**To:** enclosure design. **Subject:** kick-off, outdoor wall-mount climate cabinet

Telecom operators are moving 19-inch equipment from street huts onto outside walls. They need a locked, weatherproof cabinet that keeps it within temperature. We plan 1,000 a year.

**Contents.** 12U to IEC 60297, equipment up to 380 mm deep, 150 kg in all. Equipment depths vary, so the mounting positions must be settable on site in steps of 30 mm or less. Supply is 230 V. Technicians want a 16 A service socket, and the operator wants a signal when the door is open.

**Site.** No more than 950 mm wide, 850 mm high and 650 mm out from the wall. No more than 70 kg without the customer's equipment; it goes up by hoist. It hangs on M10 wall anchors, which installers drill up to 2 mm off. Five cables of up to 25 mm come in from below.

**Climate.** −40 to +40 °C outside, IP55. With 400 W of equipment running at +40 °C outside, the air inside may be 15 K above the air outside, even if one moving part of the cooling has stopped. With the equipment off at −40 °C, the inside must stay above −10 °C. Storm gusts reach 35 m/s.

**Use.** The door opens at least 100° and stays open by itself in a wind of 8 m/s. Passers-by can reach the cabinet, so no free edge or corner of the door may yield to a hand tool. All service is done from the front with the cabinet on the wall, and anything changed regularly comes out without tools.

**Cost.** Factory cost no more than 650 euros, climate equipment included.

**Means.** We have press brakes, a paint line, laser and turret punching, manual and robot welding, a small machine shop and electrical assembly. Regular suppliers cover castings, plastic and rubber moulding, extrusions, plating, cut foam and felt, springs, locks and electrical goods.

The designer's answer:

### What the wall, the wind and the hand ask for

- **Hanging.** 150 kg of equipment and 60 kg of cabinet weigh 2,060 N. Taken at mid-depth, 267 mm from the wall, and with the upper anchors 601 mm above the lower edge, each upper anchor pulls 2,060 × 267 / 601 / 2 = 458 N.
- **Storm.** 35 m/s gives 766 Pa. On a roof of 0.465 m² that is 356 N of lift.
- **Open door.** I allow for a hand pulling the open door outward with 60 N at the lock.
- **Cooling.** 400 W at a 15 K rise needs 400 / (1.1 × 1,005 × 15) = 0.024 m³/s, or 87 m³/h of warm air, with one fan stopped.
- **Heating.** The body has 2.6 m² of wall. Bare steel passes about 5.9 W/m²K, so holding 30 K takes 460 W. With 10 mm of foam it is about 2.4 W/m²K and 187 W.

### Choosing the cooling and the box

| Question | Option | At the brief's limits |
|---|---|---|
| Cooling | Sealed, through bare walls | 2.6 × 5.9 × 15 = 230 W; too little |
| | Air-to-air heat exchanger | Works, but adds a core and a second air circuit; loses on cost |
| | **Filtered outside air** | Needs 87 m³/h |
| Where the filter sits | Hood on the door, about 100 mm deep | The door's face is 555 mm out; 555 + 100 = 655 mm, over 650 |
| | **Behind louvres, inside the door** | 566 mm |
| Sheet | 2 mm steel | 3.2 m² × 0.5 mm adds 12.6 kg, so 73 kg; over 70 |
| | **1.5 mm steel** | 60 kg |
| Corrosion | Stainless body | Dearer sheet; loses on cost |
| | **Plain steel, phosphated and powder coated** | Coated after welding |
| Locking | One latch at mid-height | Leaves both corners free to be prised |
| | **Five side bolts, a rod up and a rod down** | Holds all three free edges |

The cost limit settles the cooling and the coated steel.

### A body of three folded sheets

The back, sides and front posts are one sheet, 760 × 535 × 685 mm. The floor carries the sill and the ceiling the lintel, each by one bend. A bolted frame with panels would add joints to seal.

The anchors stand 400 mm apart and 518 mm in height, where a spanner reaches them straight through the door, between the rails. Their 16 mm holes give an M10 stud 3 mm each way. A 4 mm pad carries each anchor's pull to the floor or ceiling, 82 mm away. Taken as a bare cantilever 84 mm wide, it sees 458 × 82 / 224 = 168 MPa, against 235 MPa for S235.

### Equipment of any depth

Four punched rails bolt to four beams that run from front to back. The beams have slots every 25 mm. The bolts rest in the slots' lower ends, which level the rails. With the front rails 75 mm behind the frame's face, 431 mm stay free to the DIN rail on the back wall. The heaters and electrics stand on the side walls, which the width limit allows and which leaves the floor free for cables.

### Air up, water down

Air enters 160 downward louvres (88 mm² each, 140 cm² in all) and passes a 10 mm felt mat. Two 120 mm fans blow it through the ceiling into a roof space, and it leaves by 79 slots under the eave. This second roof also shades the ceiling, and still ends at 748 mm.

A stopped fan would let the other's air straight back in, so a 0.5 mm silicone flap lies over each. I estimate 100 m³/h with one fan and 130 with both, which would carry off 500 W within 15 K.

Two thermostats in parallel switch the fans. With only one, its failure would stop both fans and miss the 15 K. The thermostats' row is full, so the second has a DIN rail of its own on the right mounting panel, nearer the door than the heater and out of its warm air.

A baffle behind the mat stops spray. The mat stands in a gutter level with the lowest louvres, so water runs out by them. Collars 12.5 mm high keep water on the ceiling out of the fans.

### A door that seals, locks and stays put

A rim stands 10.5 mm proud of the frame and carries a clip-on seal. The door presses the bulb from 12 to 8 mm. The bolts climb a 15° striker, which draws the door onto the seal.

The hinge pins are hidden inside the door's edge. A slotted stay stops the door at 120°. The stay's line passes 103 mm from the hinge axis, so 60 N at the lock pulls it with 60 × 636 / 103 = 370 N. A notch at the slot's end holds the door at about 118°.

### Materials and processes

| Pieces | Material | Process, and what it asks |
|---|---|---|
| Shell, floor, ceiling, roof | DC01, 1.5 | Laser, brake, weld; one bend radius, reliefs where bends meet |
| Door | DC01, 1.5 | Turret punch with louvre tool; upper and lower lips stop short so the brake's punch fits |
| Vent strip, beams | DC01, 1.5 | Turret punch, brake; repeated holes from stock punches |
| Rails, mounting panels | Galvanised DX51D, 1.5 | Turret punch, rails bent; no paint |
| Rim, fan collars | DC01 flat bar | Bent or rolled, butt welded |
| Pads, roof hooks | S235, 4 | Laser |
| Hinge leaves | S355, 2 and 2.5 | Laser, curled |
| Rods, rod guides, lock bracket, keyhole cover, stay angles | DC01, 1.5 and 2 | Laser, brake |
| Fan grilles, gland plate | Galvanised DX51D, 1.5 | Laser; no paint |
| Hinge pins | Stainless 303 | Turned from bar |
| Striker, stay | Stainless 304 | Laser, striker bent; they rub, so no coat |
| Filter cover, grid, gutter | DC01, 1 | Laser; cover and gutter bent |
| Linings, mat, gaskets, flaps | Foam, felt, silicone | Steel-rule die |
| Keyhole sleeve | EPDM | Compression mould |

Bought: lock, door seal, fans, two 150 W heaters, thermostats, breakers, socket, door contacts, DIN rails, cable glands, lifting eyes and fasteners.

### Order of assembly

1. Weld the beams to floor and ceiling, then both into the shell; add rim and hinge leaves. Weld roof and door. Coat.
2. Stick in the linings; fit glands, panels and electrics.
3. Fit rails, fans and flaps. Slide the roof's rear lip under its hooks and fix it with three screws behind the door.
4. Fit out the door, hang it on its pins and connect the stay.

### Check against the brief

| Target | Verdict |
|---|---|
| 12U, 380 mm deep | Met: 12 × 44.45 = 533 mm high, on 600 mm rails; 431 mm deep |
| Steps of 30 mm or less | Met: 25 mm |
| 150 kg | To be tested; anchor pads at 168 MPa |
| 950 × 850 × 650 mm | Met: 821 × 748 × 566 mm |
| 70 kg | Estimated at 60 kg; to be weighed. For the hoist, four M8 eyes are rated at 140 kg each in a straight pull; their seats in the ceiling are to be tested |
| Anchors 2 mm off | Met: 3 mm |
| Five cables of 25 mm | Met: six glands, 30 mm inside, with their middle 470 mm behind the frame's face. Equipment 380 mm deep ends at 75 + 380 = 455 mm, and the cables' front is at 470 − 12.5 = 457.5 mm, so they rise behind it. With the entry at 440 mm they would come up under it, and thick ones could cost the lowest units |
| Socket, door signal | Met: 16 A socket, two reed contacts |
| 15 K, one fan stopped | To be tested; about 13 K at 100 m³/h |
| −10 °C inside | To be tested; 300 W against 187 W through lined walls |
| IP55 | To be tested |
| 35 m/s | To be tested; about 89 N on each roof hook |
| Door 100° | Met: 120° |
| Open in 8 m/s | To be tested; about 90 N on a stay 5 mm thick, which buckles near 360 × (5/3)³ = 1,667 N, against 360 N at 3 mm |
| Prising | To be tested; bolts reach 24 mm and rods 15 mm past the opening's edge |
| Front service, no tools for regular changes | Met: the filter has six wing nuts; fans and electrics come out through the door, and the roof slides forward and lifts off after its three screws |
| 650 euros | Not costed; filtered air and coated plain steel serve it |

Trade-offs I accept, with two points that stay open, the stay's buckling and the sun:

- To change a fan, the top rack unit must come out.
- The stay must be held aside to shut the door. A push on the door's edge, without doing so, can buckle it, and the door may then slam on someone. At 3 mm thick about 50 N would do that, so the stay is 5 mm thick, which raises it to 50 × (5/3)³ = 231 N; its screws and angles and the door's hinges must be tested at that push. A harder one still buckles it, so the stay needs a catch that holds against the wind's 90 N but lets go before the stay buckles; that isn't in the model yet.
- Sun on the walls adds heat beyond the 400 W. At 100 m³/h, 15 K carries off 460 W, which leaves 60 W for the sun. Its heat must be worked out; if it is more, the walls need sun shields.
- The lock has no spring return; the key must draw the bolts and rods back.

I won't release the cabinet for production until it is costed at no more than 650 euros and has passed the tests that the table leaves open, and the 231 N push on the open door's edge. Both open points must be settled by then too.

design.py (build123d, millimetres) builds the pieces and their assembly, and ends with product, the parts list, where each made piece names the folder of its shop programs. Its other words: bodies: what moves as one, the first standing still; joins: how the copies of a body hold; joints: a tree, each at 0 in the pose drawn; holds_by: the pair that keeps a setting, or hand, or load; stops: copies that meet at the end of a range; loops: pins that close a linkage; cables: drawn only; order: each copy with the way it comes from, and how far; show: about six seconds of the product at work; stands: false if it is held, hung or bolted down; mounted: what a wall, door or bench holds; along: threaded on before the wire is fixed; limbs: a latch, tab or flap that bends as part of its piece; carries: the load of its use; yearly: how many are made in a year; spec: the ratings, loads, sizes and flows of such a product; turn: leaves its place by turning. Part 1 of 3:

FILE: design.py
"""Outdoor wall-mount climate cabinet: 19 inch, 12U, welded steel, insulated."""
from math import atan2, cos, degrees, radians, sin, sqrt

from build123d import *


# Sheet and body. x = 0 is the middle, y = 0 the front of the frame, z = 0 the underside.
T = 1.5  # every inside bend radius is one thickness
BEND = 2 * T
RELIEF = 0.5  # where two bends meet
GAP = 0.1  # at weld seams
FOAM, LINING_Y = 10, 12
WIDTH, DEPTH, HEIGHT = 760, 535, 685
HALF, MID = WIDTH / 2, HEIGHT / 2
OPEN_W, OPEN_H, OPEN_R = 684, 620, 20
POST_X = OPEN_W / 2 - OPEN_R  # where sill and lintel meet the posts
RIM_OUT, SEAL_W, SEAL_SQUEEZE = 10.5, 12, 4  # a third of the seal's cushion
PAD_L, PAD_W, PAD_T, PAD_X, WALL_PAD_W = 98, 56, 4, 327, 84  # doublers at the lifting eyes and the wall anchors
ANCHOR_X, ANCHOR_Z = 200, 259  # in straight reach through the door, between the rails
ANCHOR_HOLE = 16  # M10 studs may stand 3 off; the cabinet hangs on them while it is levelled
WALL_HOLES = [(x, MID + z) for x in (-ANCHOR_X, ANCHOR_X) for z in (-ANCHOR_Z, ANCHOR_Z)]
DRAIN, DRAIN_HOLE = (90, 20), 10

# Roof
ROOF_W, ROOF_TOP, EAVE = 821, 748, 31
FASCIA, SKIRT = 50, 83
VENT_W, VENT_H, VENT_Z, VENT_PITCH, VENTS = 6, 30, 708, 10, 79
TONGUE_W, TONGUE_Z, NOTCH_X, NOTCH_Z = 714, 659, 386, HEIGHT + BEND + RELIEF
REST_L, REST_SLIT = 20, 2  # tabs on which the roof's front rests
ROOF_SCREW_X, ROOF_SCREW_Z, ROOF_HOLE = (-265, 0, 265), 665, 4.5
LIP_W, LIP_L, LIP_WINDOW, ROOF_SLIDE = 520, 40, (30, 22), 11  # the rear lip slides under two hooks
HOOK_X, HOOK_Y, HOOK_NOSE, HOOK_STEM, HOOK_H = 200, DEPTH - LIP_L + ROOF_SLIDE, 10, 8, 10
EYES = [(x, DEPTH / 2 + y) for x in (-PAD_X, PAD_X) for y in (-200, 200)]  # lifting eyes under the roof

# Door
DOOR_Z0, DOOR_Z1, DOOR_FACE, DOOR_BACK, DOOR_LIP = 1, 680, -20, -3, 9
LIP_END = 348  # the upper and lower lips stop short of the mitres, to let the brake's punch in
SKIN = DOOR_FACE + T  # the door's inner face
LOUVRE_L, LOUVRE_W, LOUVRE_H = 27, 10, 6
LOUVRE_X, LOUVRE_Z, LOUVRE_PITCH, LOUVRES = 50, 159, (40, 14), (10, 16)
LOUVRE_SILL = LOUVRE_Z - (LOUVRE_PITCH[1] * (LOUVRES[1] - 1) + LOUVRE_W) / 2  # lower edge of the lowest row
FILTER_W, FILTER_H, FILTER_Z, FILTER_DEEP, COVER_T = 440, 244, 165, 28, 1
FILTER_TAB_X, FILTER_TAB_W, FILTER_STUD_L, MAT_TOP = 100, 20, 50, FILTER_H / 2 + 6
FILTER_STUDS, GUTTER_STUDS = ([(x, z) for x in (-204, 0, 204)] for z in (112, -108))
SPACER = FOAM - 1 + FILTER_DEEP  # from the door to the cover; the grid sinks 1 into the mat
GUTTER_W, GUTTER_H, GUTTER_Z = FILTER_W - 5, 20, LOUVRE_SILL - COVER_T - FILTER_Z
MESH, MESH_BAR, MESH_COUNT, MESH_Z = 45, 4, (8, 4), 7.5
DOOR_EARTH, BODY_EARTHS = (290, 625), [(135, 640), (60, 200)]

# Hinges
PIN_X, PIN_Y, HINGE_Z, OPEN_ANGLE = 372.5, -12.8, (120, 560), 120
PIN_D, PIN_L, PIN_CHAMFER, BORE_R = 6, 82, 0.5, 3.2
GROOVE_D, GROOVE_W, THRUST_T = 4, 0.75, 1  # DIN 6799 4
HINGE_H, KNUCKLE_H, DOOR_LEAF_T, POST_LEAF_T, ARM_ANGLE = 75, 38, 2.5, 2, 240
HINGE_NOTCH, NOTCH_DEEP, CLIP_Z = HINGE_H + 4, 4.5, HINGE_H / 2 + 0.4

# Door stay under the lintel: it stops the door before the hinges do, and holds it against the wind
STAY_W, STAY_T, STAY_SLOT, STAY_Z, SHOULDER_D, SHOULDER_H = 22, 5, 8.4, 634, 8, 6
CATCH_L, CATCH_ANGLE, SHIM_T = 10, 110, 0.3
ANGLE_L, ANGLE_T, ANGLE_HOLE_Y, DOOR_ANGLE_FOOT, LINTEL_ANGLE_FOOT = 160, 2, 20, 14, 32
STAY_PIVOT, STAY_PIN, HINGE_AXIS = Vector(195, SKIN + ANGLE_HOLE_Y), Vector(100, T + ANGLE_HOLE_Y), Vector(PIN_X, PIN_Y)
STAY_SHUT = STAY_PIN - STAY_PIVOT
STAY_OPEN = HINGE_AXIS + (STAY_PIN - HINGE_AXIS).rotate(Axis.Z, -OPEN_ANGLE) - STAY_PIVOT  # as seen from the door

# Lock, rods and keyhole cover
KEY_X, KEY_W, KEY_H, PIVOT_HOLE = -264, 33, 10, 3.2
LOCK_Y, LOCK_T, LOCK_H, LOCK_X0, LOCK_X1 = 2.6, 26, 142, -63, 72
LOCK_SCREWS = [(x, z) for x in (-51, 42) for z in (-65, 65)]
BOLT_D, BOLT_PITCH, BOLT_Y, BOLT_TIP = 12, 25, 12, -102
CRANK, CAM_Z, ROD_STROKE = 17, 48, 25  # inside the lock
DRIVER_X, DRIVER_Y, DRIVER_W, DRIVER_T, DRIVER_SCREW = 24, 18, 20, 3, 105
ROD_W, ROD_H, ROD_TIP, ROD_TAPER, ROD_PLAY = 28, 19, 325, (6, 14), 1.2
ROD_X, ROD_Y = KEY_X + DRIVER_X, LOCK_Y + DRIVER_Y
STRIKER_H, STRIKER_T, STRIKER_X, RAMP = 130, 2, -361, 15
STRIKER_Y = LOCK_Y + BOLT_Y - BOLT_D / 2 - GAP  # the bolts' seat
GUIDE_W, GUIDE_FOOT, GUIDE_Z = 56, 14, (219, 277)
BRACKET_X0, BRACKET_X1, BRACKET_H = -66, 52, 152
FLAP_R, FLAP_OFFSET, FLAP_FOLD, FLAP_PIVOT, FLAP_ANGLE = 28, 17.5, 21, 26, 165
SLEEVE_WALL, SLEEVE_L, SLEEVE_FALL = 2, 23.5, 3  # keyhole seal
WIPER_T, WIPER_SET = 1, 0.7  # gasket under the keyhole cover
CONTACT_X, CONTACT_Z, CONTACT_Y, CONTACT_PITCH, CONTACT_HOLES = -312, 612, 27, 16, 46
CONTACT_L, CONTACT_T, MAGNET_W, MAGNET_T, MAGNET_OFF = 58, 13, 22, 14, 10
POST_SCREW_X, POST_SCREW_PITCH = -363, 26

# Rails: IEC 60297 / EIA-310
U, UNITS, SQUARE, COLUMNS, CLEAR = 44.45, 12, 9.5, 465.1, 452  # 450 stays clear after welding and coating
RAIL_X, RAIL_Y, RAIL_L, RAIL_WEB, RAIL_BOLT = 252, (75, 460), 600, 37.5, (17.5, 291)
SQUARE_PITCH, MARK_D, MARK_X = 15.875, 3, -8.5
CARRIER_L, CARRIER_H, CARRIER_FOOT, NOSE_L, NOSE_H = DEPTH - 2 * (T + GAP), 60, 25, 28, 14
STEP, STEPS, CARRIER_SLOT = 25, 17, (11, 7)
RAIL_Z = MID - (CARRIER_SLOT[0] - 6) / 2  # the M6 bolts rest in the slots' lower ends, which level and carry the rails
GROMMET_HOLE, GROMMET_Y, GROMMET_Z, CABLE_ROOM = 12, CARRIER_L / 2 - NOSE_L - 13, 24, 7  # in the carriers

# Mounting panels and DIN rails
PANEL_W, PANEL_H, PANEL_CHAMFER, PANEL_OFF, SIDE_PANEL_Y = 370, 520, 30, 18, 290
GRID, GRID_D, GRID_COUNT, GRID_Z = 25, 3.2, (13, 18), -5
KEYHOLE_W, KEYHOLE_D, KEYHOLE_DROP = 6.6, 13, 10
PANEL_BOLTS = [(x, z) for x in (-150, 150) for z in (-240, 247)]
DIN_W, DIN_H, DIN_L, DIN_SHORT = 35, 7.5, 150, 84  # IEC 60715
DIN_LOW = GRID_Z - 7.5 * GRID
ROW_Y, ROW_Z, ROW_OFF, ROW_SCREWS, ROW_FRONT = 47, (293, 393, 493), 12, 50, 39  # the supply's terminals stand in front of the 19-inch rail
MODULE, MODULE_H, TERMINAL_W, TERMINAL_H, CLAMPS = 18, 80, 6, 48, (12, 26)

# Fans and cable entry
FAN, FAN_T, FAN_HOLES, GUARD_T, FANS = 120, 38, 105, 1.6, [(-160, 380), (160, 380)]
FAN_BORE, STANDOFF_D, STANDOFF_L = 114, 7.1, 14
COLLAR_H, GRILLE_W, GRILLE_SLOT, SHUTTER_T, BAR_W = STANDOFF_L - T, 124, 11, 0.5, 10
SHUTTER_ROOT, SHUTTER_LIFT = (FAN_HOLES - BAR_W) / 2, 22
GLAND_Y, GLAND_HOLE, GLAND_PITCH, GLAND_W, GLAND_D = 470, 36, 55, 380, 106  # cables rise behind the equipment; the plate clears the back lining
GLAND_STUDS = [(x, y) for x in range(-178, 179, 89) for y in (-43, 43)]
GASKET_T, GASKET_SET = 3, 2
LOOM_Y, SADDLE_PITCH, SADDLE_Z = 94, 180, 22  # wiring
CLIP_OFF, CLIP_X, CLIP_LOW, CLIP_HIGH = 5.5, 6 * GRID, GRID_Z - 5.5 * GRID, GRID_Z + 8.5 * GRID  # cable clips

# Self-clinching nuts: hole, body diameter, body height
CLINCH = {4: (5.4, 7.9, 2), 5: (6.4, 8.7, 2), 6: (8.7, 11, 4)}
FOOT_T = 1  # flange of the weld studs and bushes
BASE = (Align.CENTER, Align.CENTER, Align.MIN)
TOP = (Align.CENTER, Align.CENTER, Align.MAX)


class Folded(BaseSketchObject):
    """Section of folded sheet. The corners lie on one face, the metal to their left."""

    def __init__(self, *corners, t=T):
        path = [Vector(c) for c in corners]
        with BuildSketch(mode=Mode.PRIVATE) as section:
            with BuildLine():
                start = path[0]
                for a, b, c in zip(path, path[1:], path[2:]):
                    u, v = (b - a).normalized(), (c - b).normalized()
                    setback = (2 * t if u.cross(v).Z > 0 else t) * (u - v).length / (u + v).length
                    Line(start, b - u * setback)
                    start = TangentArc(b - u * setback, b + v * setback, tangent=u) @ 1
                Line(start, path[-1])
                offset(amount=t, side=Side.LEFT)
            make_face()
        super().__init__(section.face())


class Span(BaseSketchObject):
    """Rectangle between two x and two y values."""

    def __init__(self, x0, x1, y0, y1, mode=Mode.ADD):
        face = Face.make_rect(abs(x1 - x0), abs(y1 - y0)).translate(((x0 + x1) / 2, (y0 + y1) / 2))
        super().__init__(face, mode=mode)


class Holes(BaseSketchObject):
    """Round holes of one size."""

    def __init__(self, d, places, mode=Mode.SUBTRACT):
        super().__init__(Compound([Face(Wire.make_circle(d / 2)).translate(p) for p in places]), mode=mode)


def at_y(y):
    """Sketch plane with the product's x and z; its normal points to the front."""
    return Plane.XZ.offset(-y)


def square_of(pitch):
    return [(x * pitch / 2, y * pitch / 2) for x in (-1, 1) for y in (-1, 1)]


# ---------------------------------------------------------------- body

def make_shell():
    """Back, sides and front posts in one fold."""
    with BuildPart() as shell:
        with BuildSketch():
            Folded((POST_X, 0), (HALF, 0), (HALF, DEPTH), (-HALF, DEPTH), (-HALF, 0), (-POST_X, 0))
        extrude(amount=HEIGHT)
        with BuildSketch(at_y(T)):
            with Locations((0, MID)):
                RectangleRounded(OPEN_W, OPEN_H, OPEN_R)
            Holes(3.2, [(POST_SCREW_X, CONTACT_Z + s * POST_SCREW_PITCH / 2) for s in (-1, 1)], Mode.ADD)
        extrude(amount=T, mode=Mode.SUBTRACT)
        with BuildSketch(at_y(DEPTH)):
            Holes(ANCHOR_HOLE, WALL_HOLES, Mode.ADD)
        extrude(amount=T, mode=Mode.SUBTRACT)
    return shell.part


def end_plate():
    """Floor or ceiling, with its front edge folded up as sill or lintel."""
    with BuildPart() as plate:
        with BuildSketch():
            with Locations((0, DEPTH / 2)):
                RectangleRounded(WIDTH - 2 * (T + GAP), DEPTH - 2 * (T + GAP), T)
            Span(-POST_X - T, POST_X + T, 0, BEND + T, Mode.SUBTRACT)  # bend reliefs
        extrude(amount=T)
        with BuildSketch(Plane.YZ):
            Folded((0, MID - OPEN_H / 2), (0, 0), (10, 0))
        extrude(amount=POST_X - GAP, both=True)
    return plate.part


def make_floor():
    with BuildPart() as floor:
        add(end_plate())
        with BuildSketch(), Locations((0, GLAND_Y)):
            RectangleRounded(GLAND_W - 48, GLAND_D - 48, 5)  # cable entry
            Holes(5, GLAND_STUDS, Mode.ADD)
        extrude(amount=T, mode=Mode.SUBTRACT)
        with Locations(DRAIN):
            Hole(DRAIN_HOLE / 2)
    return floor.part


def make_ceiling():
    """Lies like the floor, and is fitted upside down."""
    with BuildPart() as ceiling:
        add(end_plate())
        with BuildSketch():
            with Locations(FANS):  # seats for 120 fans
                Circle(FAN_BORE / 2)
                Holes(STANDOFF_D, square_of(FAN_HOLES), Mode.ADD)
            Holes(10.5, EYES, Mode.ADD)
        extrude(amount=T, mode=Mode.SUBTRACT)
        with BuildSketch(at_y(T)):
            Holes(CLINCH[4][0], [(x, HEIGHT - ROOF_SCREW_Z) for x in ROOF_SCREW_X], Mode.ADD)
        extrude(amount=T, mode=Mode.SUBTRACT)
    return ceiling.part


def make_rim():
    """Raised lip round the opening: it sheds water and carries the seal."""
    with BuildPart() as rim:
        with BuildSketch():
            RectangleRounded(OPEN_W - 2 * GAP, OPEN_H - 2 * GAP, OPEN_R - GAP)
            offset(amount=-T, mode=Mode.SUBTRACT)
            Span(-GAP, GAP, -OPEN_H, 0, Mode.SUBTRACT)  # butt seam
        extrude(amount=RIM_OUT + T)
    return rim.part


def make_fan_collar():
    """Keeps water on the ceiling out of a fan's opening."""
    with BuildPart() as collar:
        with BuildSketch():
            Circle(FAN_BORE / 2 + T)
            offset(amount=-T, mode=Mode.SUBTRACT)
        extrude(amount=COLLAR_H)
    return collar.part


def make_pad():
    with BuildPart() as pad:
        with BuildSketch():
            RectangleRounded(PAD_L, PAD_W, 3)
        extrude(amount=PAD_T)
        Hole(4.5)
    return pad.part


def make_wall_pad():
    """Leads an anchor's pull into the floor or the ceiling; the origin is the anchor."""
    with BuildPart() as pad:
        with BuildSketch():
            Span(-WALL_PAD_W / 2, WALL_PAD_W / 2, ANCHOR_Z + T + GAP - MID, PAD_W / 2)
        extrude(amount=PAD_T)
        Hole(ANCHOR_HOLE / 2)
    return pad.part


def make_striker():
    """Ramp behind the left post: the bolts climb it and draw the door onto its seal. The origin is the ramp's top."""
    slope = (STRIKER_Y - T - STRIKER_T * cos(radians(RAMP))) / sin(radians(RAMP))
    with BuildPart() as striker:
        with BuildSketch():
            Folded(Vector(slope, 0).rotate(Axis.Z, -RAMP), (0, 0), (T + GAP - HALF - STRIKER_X, 0), t=STRIKER_T)
        extrude(amount=STRIKER_H / 2, both=True)
    return striker.part


def make_roof_hook():
    """Stands on the ceiling, with its mouth toward -x; the origin is the foot of its throat."""
    with BuildPart() as hook:
        with BuildSketch():
            Polygon((0, 0), (HOOK_STEM, 0), (HOOK_STEM, HOOK_H - 3), (HOOK_STEM - 3, HOOK_H), (-HOOK_NOSE, HOOK_H),
                    (-HOOK_NOSE, T + 3), (-HOOK_NOSE / 2, T + RELIEF), (0, T + RELIEF), align=None)
        extrude(amount=PAD_T / 2, both=True)
    return hook.part


def make_roof():
    """Origin: under the middle of the frame's front, as for the body."""
    half, under, low = ROOF_W / 2, ROOF_TOP - BEND, ROOF_TOP - SKIRT
    with BuildPart() as roof:
        with BuildSketch(Plane.YZ):
            Folded((DEPTH, NOTCH_Z), (DEPTH, ROOF_TOP), (-EAVE, ROOF_TOP), (-EAVE, ROOF_TOP - FASCIA))
        extrude(amount=half - BEND - RELIEF, both=True)
        with BuildSketch(Plane.YZ):  # rear lip
            Folded((DEPTH - LIP_L, HEIGHT), (DEPTH, HEIGHT), (DEPTH, under))
        extrude(amount=LIP_W / 2, both=True)
        with BuildSketch(at_y(DEPTH - BEND - RELIEF)):
            Folded((half, under - 10), (half, ROOF_TOP), (-half, ROOF_TOP), (-half, under - 10))
        extrude(amount=DEPTH + EAVE - 2 * (BEND + RELIEF))
        with BuildSketch(Plane.YZ.offset(half - T), Plane.YZ.offset(-half)):  # skirts
            Span(-EAVE + T + GAP, DEPTH - T - GAP, ROOF_TOP - FASCIA, under)
            Span(-T, DEPTH - T - GAP, low + BEND + RELIEF, under)
        extrude(amount=T)
        with BuildSketch(at_y(DEPTH - T - GAP)):  # soffits close the overhang
            Folded((NOTCH_X, low), (half, low), (half, low + 10))
            Folded((-half, low + 10), (-half, low), (-NOTCH_X, low))
        extrude(amount=DEPTH - T - 2 * GAP)
        with BuildSketch(at_y(T - EAVE)):  # the fascia closes the corners
            Span(-half + T + GAP, half - T - GAP, ROOF_TOP - FASCIA, under)
        extrude(amount=T)
        with BuildSketch(at_y(DEPTH)):  # and so does the back
            for side in (-1, 1):
                Span(side * NOTCH_X, side * (half - T - GAP), low + T + GAP, under)
        extrude(amount=T)
        with BuildSketch(Plane.XY.offset(HEIGHT)), Locations((0, HOOK_Y - 1 + LIP_WINDOW[1] / 2)), GridLocations(2 * HOOK_X, 0, 2, 1):
            RectangleRounded(*LIP_WINDOW, 2)
        extrude(amount=T, mode=Mode.SUBTRACT)
    return roof.part


def make_vent_strip():
    """Air outlet under the eave. Its tongue is screwed to the lintel, behind the door."""
    top = ROOF_TOP - T
    with BuildPart() as strip:
        with BuildSketch(Plane.YZ):
            Folded((15, top), (-T, top), (-T, TONGUE_Z))
        extrude(amount=ROOF_W / 2 - T - RELIEF, both=True)
        with BuildSketch(at_y(0)):
            Span(TONGUE_W / 2, NOTCH_X, TONGUE_Z, NOTCH_Z)
            Span(NOTCH_X, ROOF_W, TONGUE_Z, ROOF_TOP - SKIRT)
            mirror(about=Plane.YZ)
            Holes(ROOF_HOLE, [(x, ROOF_SCREW_Z) for x in ROOF_SCREW_X], Mode.ADD)
            with Locations((0, VENT_Z)), GridLocations(VENT_PITCH, 0, VENTS, 1):
                SlotOverall(VENT_H, VENT_W, rotation=90)
        extrude(amount=T, mode=Mode.SUBTRACT)
        with BuildSketch(Plane.XY.offset(top)):  # the flange stops short of the roof's bends
            Span(ROOF_W / 2 - BEND - RELIEF, ROOF_W, -T, 15)
            mirror(about=Plane.YZ)
        extrude(amount=-BEND, mode=Mode.SUBTRACT)
        with BuildSketch(Plane.YZ.offset(TONGUE_W / 2 + REST_SLIT), Plane.YZ.offset(REST_SLIT - NOTCH_X)):  # rests, bent from the notches
            Folded((-T, NOTCH_Z + 1), (-T, HEIGHT), (REST_L, HEIGHT))
        extrude(amount=NOTCH_X - TONGUE_W / 2 - 2 * REST_SLIT)
    return strip.part


def make_carrier():
    """Depth carrier: a beam from the sill or lintel to the back. Its web's inner face is x = 0."""
    end = CARRIER_L / 2
    with BuildPart() as carrier:
        with BuildSketch(Plane.XZ):
            Folded((0, NOSE_H), (0, 0), (CARRIER_FOOT, 0))
        extrude(amount=end - BEND - RELIEF, both=True)
        with BuildSketch(Plane.XY.offset(BEND + RELIEF)):  # low ends with weld tabs, under the locking rod
            Folded((CARRIER_FOOT, end), (0, end), (0, -end), (CARRIER_FOOT, -end))
        extrude(amount=NOSE_H - BEND - RELIEF)
        with BuildSketch(Plane.YZ):
            Span(NOSE_L - end, end - NOSE_L, NOSE_H, CARRIER_H)
        extrude(amount=T)
        with BuildSketch(Plane.YZ), Locations((0, MID - RAIL_BOLT[1] - T)), GridLocations(STEP, 0, STEPS, 1):
            SlotOverall(*CARRIER_SLOT, rotation=90)
        extrude(amount=T, mode=Mode.SUBTRACT)
        with BuildSketch(Plane.YZ):
            Holes(GROMMET_HOLE, [(s * GROMMET_Y, GROMMET_Z) for s in (-1, 1)], Mode.ADD)
        extrude(amount=T, mode=Mode.SUBTRACT)
    return carrier.part


def make_rail():
    """19-inch rail to IEC 60297; the origin is the middle of its outer corner."""
    x = COLUMNS / 2 - RAIL_X
    with BuildPart() as rail:
        with BuildSketch():
            Folded((CLEAR / 2 - RAIL_X, 0), (0, 0), (0, RAIL_WEB))
        extrude(amount=RAIL_L / 2, both=True)
        with BuildSketch(at_y(T)), GridLocations(0, U, 1, UNITS):
            with Locations((x, 0)), GridLocations(0, SQUARE_PITCH, 1, 3):
                Rectangle(SQUARE, SQUARE)
            Holes(MARK_D, [(MARK_X, 0)], Mode.ADD)  # marks each U
        extrude(amount=T, mode=Mode.SUBTRACT)
        with BuildSketch(Plane.YZ):
            Holes(CLINCH[6][0], [(RAIL_BOLT[0], s * RAIL_BOLT[1]) for s in (-1, 1)], Mode.ADD)
        extrude(amount=-T, mode=Mode.SUBTRACT)
    return rail.part


def make_mounting_panel():
    with BuildPart() as panel:
        with BuildSketch() as sketch:
            Rectangle(PANEL_W, PANEL_H)
            chamfer(sketch.vertices(), PANEL_CHAMFER)
            with Locations(PANEL_BOLTS):  # keyholes: the panel hangs on its loosened bolts
                SlotCenterPoint((0, -KEYHOLE_DROP / 2), (0, 0), KEYHOLE_W, mode=Mode.SUBTRACT)
                Holes(KEYHOLE_D, [(0, -KEYHOLE_DROP)])
        extrude(amount=T)
        with Locations((0, GRID_Z)), GridLocations(GRID, GRID, *GRID_COUNT):
            Hole(GRID_D / 2)
    return panel.part

def make_gland_plate():
    with BuildPart() as plate:
        with BuildSketch():
            RectangleRounded(GLAND_W, GLAND_D, 5)
            Holes(5.5, GLAND_STUDS)
            with GridLocations(GLAND_PITCH, 0, 6, 1):
                Circle(GLAND_HOLE / 2, mode=Mode.SUBTRACT)
        extrude(amount=T)
    return plate.part


def make_gland_gasket():
    """At its free thickness: the plate squeezes it by a third, down onto the spacers."""
    with BuildPart() as gasket:
        with BuildSketch():
            RectangleRounded(GLAND_W, GLAND_D, 5)
            RectangleRounded(GLAND_W - 48, GLAND_D - 48, 5, mode=Mode.SUBTRACT)
            Holes(11, GLAND_STUDS)
        extrude(amount=GASKET_T)
    return gasket.part

def make_contact_bracket():
    """Holds the door contacts behind the left post; the origin lies on the post, between its screws."""
    x, y = CONTACT_X - POST_SCREW_X, CONTACT_Y - T
    with BuildPart() as bracket:
        with BuildSketch():
            Folded((-5, 0), (12, 0), (12, y), (x + CONTACT_PITCH, y))
        extrude(amount=CONTACT_L / 2, both=True)
        with BuildSketch(at_y(y + T)):
            Holes(2.3, [(0, s * POST_SCREW_PITCH / 2) for s in (-1, 1)], Mode.ADD)
            with Locations((x, 0)), GridLocations(CONTACT_PITCH, CONTACT_HOLES, 2, 2):
                Circle(1.15)
        extrude(amount=y + T, mode=Mode.SUBTRACT)
    return bracket.part


# ---------------------------------------------------------------- door

def door_tray():
    """The folded door without its louvres."""
    z0, z1, lip, relief = DOOR_Z0, DOOR_Z1, DOOR_LIP, BEND + RELIEF
    with BuildPart() as tray:
        with BuildSketch(Plane.YZ):
            Folded((DOOR_BACK, z1 - lip), (DOOR_BACK, z1), (DOOR_FACE, z1), (DOOR_FACE, z0), (DOOR_BACK, z0), (DOOR_BACK, z0 + lip))
        extrude(amount=HALF - relief, both=True)
        with BuildSketch(at_y(0)):
            Span(LIP_END, HALF, 0, HEIGHT)
            mirror(about=Plane.YZ)
        extrude(amount=BEND - DOOR_BACK, mode=Mode.SUBTRACT)
        with BuildSketch(Plane.XY.offset(z0 + relief)):
            Folded((lip - HALF, DOOR_BACK), (-HALF, DOOR_BACK), (-HALF, DOOR_FACE), (HALF, DOOR_FACE), (HALF, DOOR_BACK), (HALF - lip, DOOR_BACK))
        extrude(amount=z1 - z0 - 2 * relief)
        with BuildSketch(at_y(DOOR_BACK)):  # mitres of the side lips
            for z, way in ((z0, 1), (z1, -1)):
                Polygon((BEND - HALF, z + way * relief), (lip - HALF, z + way * relief), (lip - HALF, z + way * (lip + RELIEF)), align=None)
            mirror(about=Plane.YZ)
        extrude(amount=T, mode=Mode.SUBTRACT)
        with BuildSketch(at_y(DOOR_BACK - BEND)):  # the flanges close the corners
            for side in (-1, 1):
                Span(side * HALF, side * (HALF - T), z0 + T + GAP, z1 - T - GAP)
            for z in (z0, z1 - T):
                Span(T + GAP - HALF, HALF - T - GAP, z, z + T)
        extrude(amount=DOOR_BACK - DOOR_FACE - 2 * BEND)
        with BuildSketch(at_y(DOOR_BACK)), Locations([(HALF, z) for z in HINGE_Z]):  # room for the hinges
            Rectangle(2 * lip + 2, HINGE_NOTCH)
        extrude(amount=NOTCH_DEEP, mode=Mode.SUBTRACT)
        with BuildSketch(at_y(SKIN)), Locations((KEY_X, MID)):
            SlotOverall(KEY_W, KEY_H)
            Holes(PIVOT_HOLE, [(0, FLAP_PIVOT)], Mode.ADD)
        extrude(amount=T, mode=Mode.SUBTRACT)
    return tray.part


def make_door():
    l, w, h = LOUVRE_L / 2, LOUVRE_W / 2, LOUVRE_H
    with BuildPart() as hood:
        with BuildSketch(Plane.YZ):
            Polygon((-w, -T), (w, -T), (w, 0), (-w, h), align=None)
        extrude(amount=l, both=True)
        with BuildSketch(Plane.XZ):
            Polygon((-l, -T), (l, -T), (l, 0), (l - h, h), (h - l, h), (-l, 0), align=None)
        extrude(amount=w, both=True, mode=Mode.INTERSECT)
    with BuildPart() as door:
        add(door_tray())
        for depth, mode in ((0, Mode.ADD), (T, Mode.SUBTRACT)):
            with Locations(at_y(DOOR_FACE + depth)), Locations((LOUVRE_X, LOUVRE_Z)), GridLocations(*LOUVRE_PITCH, *LOUVRES):
                add(hood.part, mode=mode)
    return door.part


def knuckle(t, start, height):
    """Curl round the pin, from the angle at which its leaf leaves."""
    with BuildPart() as curl:
        with BuildSketch(Plane.XZ.rotated((0, 0, start))):
            Span(BORE_R, BORE_R + t, -height / 2, height / 2)
        revolve(axis=Axis.Z, revolution_arc=290)
    return curl.part


def make_door_leaf():
    with BuildPart() as leaf:
        add(knuckle(DOOR_LEAF_T, 270, HINGE_H))
        with BuildSketch(at_y(-BORE_R)):
            Span(-23, 0, -HINGE_H / 2, HINGE_H / 2)
            with Locations((-15.5, 0)), GridLocations(0, 25, 1, 3):  # for plug welds
                SlotOverall(14, 5, rotation=90, mode=Mode.SUBTRACT)
        extrude(amount=DOOR_LEAF_T)
        with Locations((0, 0, KNUCKLE_H / 2 + THRUST_T + GAP)):  # the upper knuckle bears on a washer; the play lies below
            Box(16, 16, KNUCKLE_H + THRUST_T + 1.5, align=TOP, mode=Mode.SUBTRACT)
    return leaf.part


def make_post_leaf():
    """Gooseneck round the door's flange, necked between the door leaf's knuckles."""
    root = Vector(BORE_R, 0).rotate(Axis.Z, ARM_ANGLE)
    elbow, foot = root + Vector(12.5, 0).rotate(Axis.Z, ARM_ANGLE - 90), -PIN_Y - POST_LEAF_T
    with BuildPart() as leaf:
        with BuildSketch():
            Folded(root, elbow, (elbow.X, foot), (4, foot), t=POST_LEAF_T)
        extrude(amount=HINGE_H / 2, both=True)
        with BuildSketch(Plane.XZ.rotated((0, 0, ARM_ANGLE))):
            for side in (-1, 1):
                Span(0, 2 * BORE_R, side * KNUCKLE_H / 2, side * HINGE_H)
        extrude(amount=5.5, mode=Mode.SUBTRACT)
        add(knuckle(POST_LEAF_T, ARM_ANGLE, KNUCKLE_H))
    return leaf.part


def make_stay():
    """The origin is its pivot on the door; the far end of the slot is the door's stop.

    The wave washer makes it turn with the door, so a door that starts to shut runs the pin into the notch. A hand holds it aside to shut the door.
    """
    near, far = STAY_SHUT.length - 6, STAY_OPEN.length - (STAY_SLOT - SHOULDER_D) / 2
    notch = Vector(far, 0) + Vector(CATCH_L / 2, 0).rotate(Axis.Z, CATCH_ANGLE)
    with BuildPart() as stay:
        with BuildSketch():
            for start, width, mode in ((0, STAY_W, Mode.ADD), (near, STAY_SLOT, Mode.SUBTRACT)):
                SlotCenterPoint(((start + far) / 2, 0), (far, 0), width, mode=mode)
                SlotCenterPoint(notch, (far, 0), width, mode=mode)
            Holes(STAY_SLOT, [(0, 0)])
        extrude(amount=STAY_T)
    return stay.part


def make_stay_angle(foot):
    """Spreads the stay's pull along the door or the lintel; the origin is the middle of its outer corner."""
    leg = ANGLE_HOLE_Y + 10
    with BuildPart() as angle:
        with BuildSketch(Plane.YZ):
            Folded((0, foot), (0, 0), (leg, 0), t=ANGLE_T)
        extrude(amount=ANGLE_L / 2, both=True)
        chamfer(angle.edges().filter_by(Axis.Z).group_by(Axis.Y)[-1], 15)
        with Locations((0, ANGLE_HOLE_Y)):
            Hole(3.15)
    return angle.part


def make_hinge_pin():
    with BuildPart() as pin:
        Cylinder(PIN_D / 2, PIN_L)
        chamfer(pin.edges().filter_by(GeomType.CIRCLE), PIN_CHAMFER)
        with BuildSketch(Plane.XZ):
            for side in (-1, 1):
                Span(GROOVE_D / 2, PIN_D, side * CLIP_Z, side * (CLIP_Z + GROOVE_W))
        revolve(axis=Axis.Z, mode=Mode.SUBTRACT)
    return pin.part


def make_lock_bracket():
    """Channel under the lock; the origin is the keyhole on the lock's seat."""
    with BuildPart() as bracket:
        with BuildSketch(Plane.YZ.offset(BRACKET_X0)):
            Folded((SKIN - LOCK_Y, -BRACKET_H / 2), (0, -BRACKET_H / 2), (0, BRACKET_H / 2), (SKIN - LOCK_Y, BRACKET_H / 2))
        extrude(amount=BRACKET_X1 - BRACKET_X0)
        with BuildSketch(at_y(0)):
            SlotOverall(KEY_W + 2 * SLEEVE_WALL + 0.6, KEY_H + 2 * SLEEVE_WALL + 0.6)
            Holes(CLINCH[5][0], LOCK_SCREWS, Mode.ADD)
            SlotCenterPoint((0, FLAP_PIVOT / 2), (0, FLAP_PIVOT), 14)  # for a socket spanner on the pivot's nut
        extrude(amount=T, mode=Mode.SUBTRACT)
    return bracket.part


def make_keyhole_seal():
    """Soft sleeve round the key's way, at its free length: the lock presses it onto the door by a tenth. Its bore falls to the door's slot, so water runs out."""
    with BuildPart() as sleeve:
        with BuildSketch():
            SlotOverall(KEY_W + 2 * SLEEVE_WALL, KEY_H + 2 * SLEEVE_WALL)
        extrude(amount=SLEEVE_L)
        with BuildSketch():
            SlotOverall(KEY_W, KEY_H)
        extrude(amount=SLEEVE_L, taper=SLEEVE_FALL, mode=Mode.SUBTRACT)
    return sleeve.part


def make_rod():
    """Locking rod; the origin is its screw, on the back of its web."""
    tip = ROD_TIP - DRIVER_SCREW
    with BuildPart() as rod:
        with BuildSketch(Plane.XY.offset(-8)):
            Folded((ROD_W / 2, -ROD_H), (ROD_W / 2, 0), (-ROD_W / 2, 0), (-ROD_W / 2, -ROD_H))
        extrude(amount=tip + 8)
        with BuildSketch(Plane.YZ):  # the taper follows the bolts, and draws in the door's corner
            Polygon((-ROD_H, tip - ROD_TAPER[1]), (ROD_TAPER[0] - ROD_H, tip), (-ROD_H, tip), align=None)
            Polygon((-ROD_H, -8), (4 - ROD_H, -8), (-ROD_H, 8), align=None)  # clears the lock's bracket
        extrude(amount=ROD_W, both=True, mode=Mode.SUBTRACT)
        with BuildSketch(at_y(0)):
            Circle(CLINCH[5][0] / 2)
        extrude(amount=T, mode=Mode.SUBTRACT)
    return rod.part


def make_rod_guide():
    """The origin lies on the door's inner face."""
    back = ROD_Y - SKIN
    with BuildPart() as guide:
        with BuildSketch(Plane.YZ):
            Folded((0, GUIDE_FOOT), (0, 0), (back + 9, 0))
        extrude(amount=GUIDE_W / 2, both=True)
        with BuildSketch(), Locations((0, back - ROD_H / 2)):
            Rectangle(ROD_W + ROD_PLAY, ROD_H + ROD_PLAY)
        extrude(amount=T, mode=Mode.SUBTRACT)
    return guide.part


def make_keyhole_cover():
    """Disc on an off-centre pivot, with a segment turned up for the thumb."""
    fold, chord = FLAP_OFFSET + FLAP_FOLD, 2 * sqrt(FLAP_R**2 - FLAP_FOLD**2)
    axis, lift = Axis((fold, 0, BEND), (0, -1, 0)), 45
    with BuildPart() as cover:
        with BuildSketch():
            with Locations((FLAP_OFFSET, 0)):
                Circle(FLAP_R)
            Span(fold, 2 * fold, -FLAP_R, FLAP_R, Mode.SUBTRACT)
            Holes(4.4, [(0, 0)])
        extrude(amount=T)
        with BuildSketch(Plane.YZ.offset(fold)):
            Span(-chord / 2, chord / 2, 0, T)
        revolve(axis=axis, revolution_arc=lift)
        with BuildSketch(Plane(Pos(fold, 0, BEND) * Rot(0, -lift, 0) * Pos(0, 0, -BEND))):
            with Locations((-FLAP_FOLD, 0)):
                Circle(FLAP_R)
            Span(-2 * FLAP_R, 0, -FLAP_R, FLAP_R, Mode.SUBTRACT)
        extrude(amount=T)
    return cover.part


def make_cover_gasket():
    """Stuck under the keyhole cover, at its free thickness; the wave washer presses it onto the door round the slot."""
    with BuildPart() as gasket:
        with BuildSketch():
            with Locations((FLAP_OFFSET - 2, 0)):
                RectangleRounded(45, 42, 12)
            Holes(4.4, [(0, 0)])
        extrude(amount=WIPER_T)
    return gasket.part


def make_filter_cover():
    """Baffle behind the filter, open at the top. Its flanges and two tabs carry the grid."""
    x, z, t = FILTER_W / 2, FILTER_H / 2, COVER_T
    with BuildPart() as cover:
        with BuildSketch():
            Folded((x, -FILTER_DEEP), (x, 0), (-x, 0), (-x, -FILTER_DEEP), t=t)
        extrude(amount=z, both=True)
        with BuildSketch(Plane.YZ.offset(-FILTER_TAB_X), Plane.YZ.offset(FILTER_TAB_X)):
            Folded((0, 0), (0, z + 2 * t + RELIEF), (-FILTER_DEEP, z + 2 * t + RELIEF), t=t)
        extrude(amount=FILTER_TAB_W / 2, both=True)
        with BuildSketch(at_y(0)), Locations(FILTER_STUDS + GUTTER_STUDS):
            SlotOverall(11, 7)
        extrude(amount=t, mode=Mode.SUBTRACT)
    return cover.part


def make_filter_grid():
    """Backs the mat against the fans' suction, and presses its border onto the door. Upside down it meets the gutter."""
    with BuildPart() as grid:
        with BuildSketch():
            Span(-FILTER_W / 2, FILTER_W / 2, GUTTER_Z + GUTTER_H + 2, FILTER_H / 2 + 2 * COVER_T + RELIEF)
            Holes(13, FILTER_STUDS)
            with Locations((0, MESH_Z)), GridLocations(MESH + MESH_BAR, MESH + MESH_BAR, *MESH_COUNT):
                Rectangle(MESH, MESH, mode=Mode.SUBTRACT)
        extrude(amount=COVER_T)
    return grid.part


def make_gutter():
    """The mat stands in it. Its floor is level with the lowest louvres, by which water runs out again."""
    x, t = GUTTER_W / 2, COVER_T
    relief = 2 * t + RELIEF
    with BuildPart() as gutter:
        with BuildSketch(Plane.YZ):
            Folded((0, 0), (SPACER, 0), (SPACER, GUTTER_H), t=t)
        extrude(amount=x - relief, both=True)
        with BuildSketch(at_y(SPACER - relief)):
            Folded((-x, GUTTER_H), (-x, 0), (x, 0), (x, GUTTER_H), t=t)
        extrude(amount=SPACER - relief)
        with BuildSketch(Plane.YZ.offset(x - t), Plane.YZ.offset(-x)):  # ends and back close the corners
            Span(0, SPACER - t - GAP, relief, GUTTER_H)
        extrude(amount=t)
        with BuildSketch(at_y(SPACER)):
            Span(t + GAP - x, x - t - GAP, relief, GUTTER_H)
        extrude(amount=t)
        with BuildSketch(at_y(SPACER)), Locations((0, -GUTTER_Z)):
            Holes(5, GUTTER_STUDS, Mode.ADD)
        extrude(amount=t, mode=Mode.SUBTRACT)
    return gutter.part


def make_filter_mat():
    with BuildPart() as mat:
        with BuildSketch():
            Span(COVER_T - GUTTER_W / 2, GUTTER_W / 2 - COVER_T, GUTTER_Z + COVER_T, MAT_TOP)
            Holes(10, FILTER_STUDS)
        extrude(amount=FOAM)
    return mat.part


# ---------------------------------------------------------------- air outlet, over each fan

def make_fan_grille():
    """Lies on the fan's collar, and is the flap's seat."""
    with BuildPart() as grille:
        with BuildSketch():
            RectangleRounded(GRILLE_W, GRILLE_W, 6)
            for r in range(FAN_BORE // 2, 30, -GRILLE_SLOT - 2):
                Circle(r, mode=Mode.SUBTRACT)
                Circle(r - GRILLE_SLOT)
            for angle in (45, 135):
                Rectangle(FAN, 3, rotation=angle)
            Holes(4.5, square_of(FAN_HOLES))
        extrude(amount=T)
    return grille.part


def make_fan_flap():
    """The fan's air lifts it at 6 Pa. On a stopped fan it lies shut against backflow, dust and drips."""
    with BuildPart() as flap:
        with BuildSketch() as sketch:
            Rectangle(GRILLE_W, GRILLE_W)
            fillet(sketch.vertices().group_by(Axis.Y)[0], 50)
            Holes(4.5, square_of(FAN_HOLES)[1::2])
        extrude(amount=SHUTTER_T)
    return flap.part


def make_flap_bar():
    """Clamps the flap's rear edge."""
    with BuildPart() as bar:
        with BuildSketch():
            RectangleRounded(GRILLE_W, BAR_W, 2)
            Holes(4.5, [(s * FAN_HOLES / 2, 0) for s in (-1, 1)])
        extrude(amount=T)
    return bar.part


# ---------------------------------------------------------------- insulation, self-adhesive

def make_door_lining():
    with BuildPart() as lining:
        with BuildSketch():
            with Locations((0, MID)):
                RectangleRounded(OPEN_W - 20, OPEN_H - 20, 12)
            Span(LOUVRE_X - FILTER_W / 2 - 1, LOUVRE_X + FILTER_W / 2 + 1, 0, FILTER_Z + MAT_TOP, Mode.SUBTRACT)
            Span(-HALF, KEY_X + BRACKET_X1 + 1, MID - BRACKET_H / 2 - 2, MID + BRACKET_H / 2 + 2, Mode.SUBTRACT)
            with Locations([(ROD_X, MID + s * (z - GUIDE_FOOT / 2)) for s in (-1, 1) for z in GUIDE_Z]):
                Rectangle(GUIDE_W + 1, GUIDE_FOOT + 1, mode=Mode.SUBTRACT)
            Span(-HALF, CONTACT_X + MAGNET_W / 2 + 1, CONTACT_Z - CONTACT_L / 2 - 1, HEIGHT, Mode.SUBTRACT)
            Span(STAY_PIVOT.X - ANGLE_L / 2 - 1, DOOR_EARTH[0] + 7, STAY_Z - DOOR_ANGLE_FOOT - 5, HEIGHT, Mode.SUBTRACT)
        extrude(amount=FOAM)
    return lining.part


def make_back_lining():
    with BuildPart() as lining:
        with BuildSketch():
            Rectangle(WIDTH - 2 * (T + FOAM), HEIGHT - 2 * (T + FOAM))
            Holes(12, PANEL_BOLTS)
            Holes(40, [(x, z - MID) for x, z in WALL_HOLES])  # round them it is pressed down over the pads
            with GridLocations(2 * RAIL_X + CARRIER_FOOT, HEIGHT - 2 * T, 2, 2):  # for the carriers
                Rectangle(CARRIER_FOOT + 2, 2 * NOSE_H + 2, mode=Mode.SUBTRACT)
        extrude(amount=FOAM)
    return lining.part


def make_side_lining(studs=(), bushes=()):
    """Drawn about the side panel's middle; +x is toward the front of the right wall."""
    with BuildPart() as lining:
        with BuildSketch():
            Span(SIDE_PANEL_Y - DEPTH + T + FOAM, SIDE_PANEL_Y - LINING_Y, T + FOAM - MID, MID - T - FOAM)
            Holes(14, PANEL_BOLTS)
            for d, places in ((14, studs), (10, bushes)):
                for y, z in places:
                    Holes(d, [(SIDE_PANEL_Y - y, z - MID)])
        extrude(amount=FOAM)
    return lining.part


def make_right_lining():
    return make_side_lining(BODY_EARTHS, [(ROW_Y + s * ROW_SCREWS / 2, z) for s in (-1, 1) for z in ROW_Z])


def make_floor_lining():
    with BuildPart() as lining:
        with BuildSketch():
            Span(1 - RAIL_X, RAIL_X - 1, LINING_Y, DEPTH - T - PAD_T - RELIEF)
            Span(-GLAND_W / 2 - 1, GLAND_W / 2 + 1, GLAND_Y - GLAND_D / 2 - 1, DEPTH, Mode.SUBTRACT)  # open at the back
            with Locations(DRAIN):
                Rectangle(30, 30, mode=Mode.SUBTRACT)
        extrude(amount=FOAM)
    return lining.part


def make_ceiling_lining():
    with BuildPart() as lining:
        with BuildSketch():
            Span(1 - RAIL_X, RAIL_X - 1, LINING_Y, DEPTH - T - PAD_T - RELIEF)
            with Locations(FANS):
                Rectangle(FAN + 2, FAN + 2, mode=Mode.SUBTRACT)
        extrude(amount=FOAM)
    return lining.part


def make_edge_lining():
    """Between a carrier and the wall; one die serves floor and ceiling."""
    with BuildPart() as lining:
        with BuildSketch():
            Span(RAIL_X + CARRIER_FOOT + 1, HALF - BEND, T + PAD_T + RELIEF - DEPTH / 2, DEPTH / 2 - T - PAD_T - RELIEF)
            Holes(20, [(x, y - DEPTH / 2) for x, y in EYES if x > 0])
        extrude(amount=FOAM)
    return lining.part


# ---------------------------------------------------------------- bought: lock and seal

def make_lock_case():
    """The origin is the keyhole on the face that is screwed down."""
    with BuildPart() as case:
        with BuildSketch(at_y(LOCK_T)) as outline:
            Span(LOCK_X0, LOCK_X1, -LOCK_H / 2, LOCK_H / 2)
            chamfer(outline.vertices().group_by(Axis.X)[-1], 22)
            Holes(5.5, LOCK_SCREWS)
            SlotOverall(25, 4, mode=Mode.SUBTRACT)
            Holes(7, [(0, 0)])
        extrude(amount=LOCK_T)
        with BuildSketch(at_y(DRIVER_Y + DRIVER_T + GAP)) as room:
            Span(LOCK_X0 + 4 - GAP, LOCK_X1 - 4, -57 - GAP, 57 + GAP)
            chamfer(room.vertices().group_by(Axis.X)[-1], 6)
        extrude(amount=DRIVER_Y + DRIVER_T + 2 * GAP - 6, mode=Mode.SUBTRACT)
        with Locations(at_y(2 - GAP)):
            Cylinder(CRANK + 4 + GAP, 5, align=TOP, mode=Mode.SUBTRACT)
        with Locations((DRIVER_X, DRIVER_Y + DRIVER_T / 2)):
            Box(DRIVER_W + 2 * GAP, DRIVER_T + 2 * GAP, LOCK_H, mode=Mode.SUBTRACT)
        with BuildSketch(Plane.YZ.offset(LOCK_X0)), Locations((BOLT_Y, 0)), GridLocations(0, BOLT_PITCH, 1, 5):
            Circle(BOLT_D / 2 + GAP)
        extrude(amount=4, mode=Mode.SUBTRACT)
    return case.part


def make_lock_barrel():
    """The key turns it half a turn; its crank pin stands at dead centre at either end."""
    with BuildPart() as barrel:
        with Locations(at_y(2)):
            Cylinder(CRANK + 4, 3.9, align=TOP)
            with Locations((-CRANK, 0)):
                Cylinder(2.5, 12, align=TOP)
        Box(22, 12, 3, mode=Mode.SUBTRACT)
    return barrel.part

def make_lock_bolts():
    """Five bolts on a carrier, with a cross slot for the crank and a cam slot for each driver."""
    with BuildPart() as bolts:
        with BuildSketch(at_y(BOLT_Y + 2)) as plate:
            Span(LOCK_X0 + 4, DRIVER_X + 7, -55, 55)
            chamfer(plate.vertices().group_by(Axis.X)[-1], 3)
            with Locations((-CRANK, 0)):
                SlotCenterToCenter(2 * CRANK + 0.4, 5.2, rotation=90, mode=Mode.SUBTRACT)
            for side in (-1, 1):
                SlotCenterPoint((DRIVER_X - CRANK, side * (CAM_Z - ROD_STROKE / 2)), (DRIVER_X, side * CAM_Z), 5.2, mode=Mode.SUBTRACT)
        extrude(amount=8)
        with BuildSketch(at_y(DRIVER_Y + DRIVER_T)):
            Span(LOCK_X0 + 4, LOCK_X0 + 12, -57, 57)
        extrude(amount=DRIVER_Y + DRIVER_T - 6)
        with BuildSketch(Plane.YZ.offset(BOLT_TIP)), Locations((BOLT_Y, 0)), GridLocations(0, BOLT_PITCH, 1, 5):
            Circle(BOLT_D / 2)
        extrude(amount=LOCK_X0 + 4 - BOLT_TIP)
        chamfer(bolts.edges().group_by(Axis.X)[0], 2)
    return bolts.part


def make_lock_driver():
    """The origin is its screw, on the face that meets the rod."""
    with BuildPart() as driver:
        with BuildSketch(at_y(DRIVER_T)):
            Span(-DRIVER_W / 2, DRIVER_W / 2, CAM_Z - DRIVER_SCREW - 5, 8)
            Holes(5.3, [(0, 0)])
        extrude(amount=DRIVER_T)
        with Locations(at_y(0)), Locations((0, CAM_Z - DRIVER_SCREW)):
            Cylinder(2.5, 8, align=BASE)
    return driver.part


def make_door_seal():
    """Sponge bulb on a steel clip, at its free height: the door presses it from 12 to 8 over the rim. Drawn solid."""
    w, h, r, sink = OPEN_W - 2 * GAP, OPEN_H - 2 * GAP, OPEN_R - GAP, 1.2
    with BuildPart() as seal:
        with BuildSketch(Plane.XY.offset(1)):
            RectangleRounded(w + SEAL_W - T, h + SEAL_W - T, r + (SEAL_W - T) / 2)
            offset(amount=-SEAL_W, mode=Mode.SUBTRACT)
        extrude(amount=sink - SKIN - 1)
        fillet(seal.edges().group_by(Axis.Z)[-1], 2.5)
        with BuildSketch():
            RectangleRounded(w, h, r)
            offset(amount=-T, mode=Mode.SUBTRACT)
        extrude(amount=RIM_OUT + sink - SEAL_SQUEEZE, mode=Mode.SUBTRACT)
    return seal.part


def make_cable_gland():
    """Membrane gland, with its flange outside. The installer pierces it from below, and ties the cable to the rail above for relief."""
    r = GLAND_HOLE / 2
    with BuildPart() as gland:
        with BuildSketch(Plane.XZ):
            Polygon((0, 2), (r - 3, 2), (r - 3, -4), (r - 0.5, -4), (r + 1.5, -1), (r + 1.5, 0), (r, 0), (r, T), (r + 3, T), (r + 3, T + 2), (0, T + 3), align=None)
        revolve(axis=Axis.Z)
    return gland.part


def make_grommet():
    """The sheet lies between z = 0 and T."""
    r, bore = GROMMET_HOLE / 2, CABLE_ROOM / 2
    with BuildPart() as grommet:
        with BuildSketch(Plane.XZ):
            Polygon((bore, -T), (r, -T), (r + 0.8, -0.5), (r + 0.8, 0), (r, 0), (r, T), (r + 2, T), (r + 2, 2 * T), (bore, 2 * T), align=None)
        revolve(axis=Axis.Z)
    return grommet.part


def make_drain_plug():
    """Slits under its cap let condensate out, and keep spray and insects out."""
    with BuildPart() as plug:
        Cylinder(DRAIN_HOLE / 2 + 2, 3, align=BASE)
        Cylinder(DRAIN_HOLE / 2 + 0.15, T, align=TOP)
        Cylinder(2.5, 2 * T, mode=Mode.SUBTRACT)
        with PolarLocations(0, 3, angular_range=180):
            Box(2 * DRAIN_HOLE, 0.8, T, align=BASE, mode=Mode.SUBTRACT)
    return plug.part


def make_wall_plug():
    """Shuts an anchor hole until the installer sets an M10 anchor with a sealing washer of 34."""
    with BuildPart() as plug:
        Cylinder(ANCHOR_HOLE / 2 + 2.5, 2, align=BASE)
        Cylinder(ANCHOR_HOLE / 2 + 0.15, PAD_T + 1, align=TOP)
    return plug.part


# ---------------------------------------------------------------- bought: climate set
# What clips to a DIN rail has its origin on the rail's face, with its front toward +z and its top toward +y.

def make_din_rail(length=DIN_L, pitch=GRID, slots=5):
    """Top-hat rail to IEC 60715."""
    with BuildPart() as rail:
        with BuildSketch(Plane.YZ):
            Span(-DIN_W / 2, DIN_W / 2, DIN_H - 1, DIN_H)
            Span(-13.5, 13.5, 0, DIN_H)
            Span(-12.5, 12.5, 1, DIN_H, Mode.SUBTRACT)
        extrude(amount=length / 2, both=True)
        with BuildSketch(), GridLocations(pitch, 0, slots, 1):
            SlotOverall(12, 5.2)
        extrude(amount=1, mode=Mode.SUBTRACT)
    return rail.part


def din_clip(width):
    with BuildPart() as clip:
        with BuildSketch(Plane.YZ):
            y = DIN_W / 2
            Polygon((0, 2), (0, 0), (y, 0), (y, -1), (y - 0.6, -1), (y - 0.6, -1.5), (y + 0.5, -4), (y + 2, -4), (y + 2, 2), align=None)
            mirror(about=Plane.YZ)
        extrude(amount=width / 2, both=True)
    return clip.part


def din_module(width, poles):
    """Modular device to DIN 43880, with its wire entries above and below."""
    with BuildPart() as module:
        add(din_clip(width - 0.4))
        Box(width - 0.4, MODULE_H, 42, align=BASE)
        Box(width - 0.4, 45, 56, align=BASE)
        with GridLocations(width / poles, MODULE_H, poles, 2), Locations((0, 0, 20)):
            Box(6, 4, 6, mode=Mode.SUBTRACT)
        with GridLocations(width / poles, 62, poles, 2), Locations((0, 0, 42)):
            Cylinder(3, 6, mode=Mode.SUBTRACT)
    return module.part


def make_breaker(poles=1):
    with BuildPart() as breaker:
        add(din_module(MODULE, poles))
        with Locations((0, 6, 56)):
            Box(10, 6, 8, align=BASE)
    return breaker.part


def make_thermostat():
    with BuildPart() as thermostat:
        add(din_module(2 * MODULE, 2))
        with Locations((0, 0, 56)):
            Cylinder(10, 4, align=BASE)
    return thermostat.part


def make_socket():
    with BuildPart() as socket:
        add(din_module(3 * MODULE, 3))
        with Locations((0, 0, 56)):
            Cylinder(19.5, 17.5, align=TOP, mode=Mode.SUBTRACT)
            with GridLocations(19, 0, 2, 1):
                Cylinder(2.5, 36, align=TOP, mode=Mode.SUBTRACT)
    return socket.part


def make_terminal():
    """Two spring clamps at each end, one for each wire."""
    with BuildPart() as terminal:
        add(din_clip(TERMINAL_W - 0.2))
        Box(TERMINAL_W - 0.2, TERMINAL_H, 38, align=BASE)
        with GridLocations(0, TERMINAL_H, 1, 2), Locations([(0, 0, z) for z in CLAMPS]):
            Box(4, 4, 5, mode=Mode.SUBTRACT)
    return terminal.part


def make_heater():
    with BuildPart() as heater:
        add(din_clip(40))
        with BuildSketch(Plane.XZ.offset(-93)):
            Span(-35, 35, 2, 12)
            with Locations((0, 27)), GridLocations(11, 0, 7, 1):
                Rectangle(2, 50)
        extrude(amount=145)
        with Locations((0, -62, 2)):
            Box(36, 20, 26, align=BASE)  # terminal box, with two clamps for each pole
    return heater.part


def make_fan_frame():
    """120 fan; it blows toward +z."""
    with BuildPart() as frame:
        with BuildSketch(Plane.XY, Plane.XY.offset(FAN_T - 4)):
            RectangleRounded(FAN, FAN, 6)
            Holes(4.4, square_of(FAN_HOLES))
        extrude(amount=4)
        Cylinder(FAN / 2 - 0.5, FAN_T, align=BASE)
        with Locations((0, FAN / 2 - 4, 4)):
            Box(24, 8, 20, align=BASE)  # plug of the fan cord
        Cylinder(FAN / 2 - 3, FAN_T, align=BASE, mode=Mode.SUBTRACT)
        with Locations((0, 0, FAN_T)):
            Cylinder(22, 3, align=TOP)
            Box(FAN - 4, 4, 3, align=TOP)
            Box(4, FAN - 4, 3, align=TOP)
            Cylinder(4, FAN_T - 6, align=TOP)
        with Locations((0, 0, 6)):
            Cylinder(6, 2, align=BASE)
    return frame.part


def make_fan_impeller():
    with BuildPart() as impeller:
        with Locations((0, 0, 3)):
            Cylinder(22, FAN_T - 7, align=BASE)
        with PolarLocations(37, 5), Locations((0, 0, 18)):
            Box(34, 26, 1.5, rotation=(40, 0, 0))
        with Locations((0, 0, 5.9)):
            Cylinder(4.05, FAN_T, align=BASE, mode=Mode.SUBTRACT)
            Cylinder(6.1, 2.2, align=BASE, mode=Mode.SUBTRACT)
    return impeller.part


def make_fan_guard():
    with BuildPart() as guard:
        with BuildSketch():
            for r in range(57, 8, -8):
                Circle(r + 0.8)
                Circle(r - 0.8, mode=Mode.SUBTRACT)
            for angle in (45, 135):
                Rectangle(FAN_HOLES * sqrt(2), 3, rotation=angle)
            Holes(9, square_of(FAN_HOLES), Mode.ADD)
            Holes(4.4, square_of(FAN_HOLES))
        extrude(amount=GUARD_T)
    return guard.part


def make_door_contact(width=13, thick=CONTACT_T):
    """Also the shape of its magnet."""
    with BuildPart() as contact:
        with BuildSketch():
            RectangleRounded(width, CONTACT_L, 2)
            Holes(3.2, [(0, s * CONTACT_HOLES / 2) for s in (-1, 1)])
        extrude(amount=thick)
    return contact.part


def make_ring_lug():
    with BuildPart() as lug:
        with BuildSketch():
            Circle(6)
            Span(-2.5, 2.5, -20, 0)
            Holes(6.4, [(0, 0)])
        extrude(amount=1)
        with Locations((0, -16, 2.5)):
            Cylinder(2.5, 10, rotation=(90, 0, 0))
    return lug.part


def make_wire_saddle():
    with BuildPart() as saddle:
        Box(16, 5, 30, align=BASE)
        Box(13, 5, 28.5, align=BASE, mode=Mode.SUBTRACT)
        Box(19, 19, 1.5, align=BASE)
    return saddle.part


def make_cable_clip():
    """Its split peg snaps into a panel's grid; the cable runs along y."""
    with BuildPart() as clip:
        Cylinder(GRID_D / 2, T, align=TOP)
        with Locations((0, 0, -T)):
            Cone(GRID_D / 2 - 0.4, GRID_D / 2 + 0.4, 4, align=TOP)
        Box(1, 2 * GRID_D, 10, align=TOP, mode=Mode.SUBTRACT)
        with Locations((0, 0, CLIP_OFF)):
            Cylinder(CLIP_OFF, 6, rotation=(90, 0, 0))
        Box(8, 6, 3, align=BASE)
        with Locations((0, 0, CLIP_OFF)):
            Cylinder(CABLE_ROOM / 2, 6, rotation=(90, 0, 0), mode=Mode.SUBTRACT)
    return clip.part
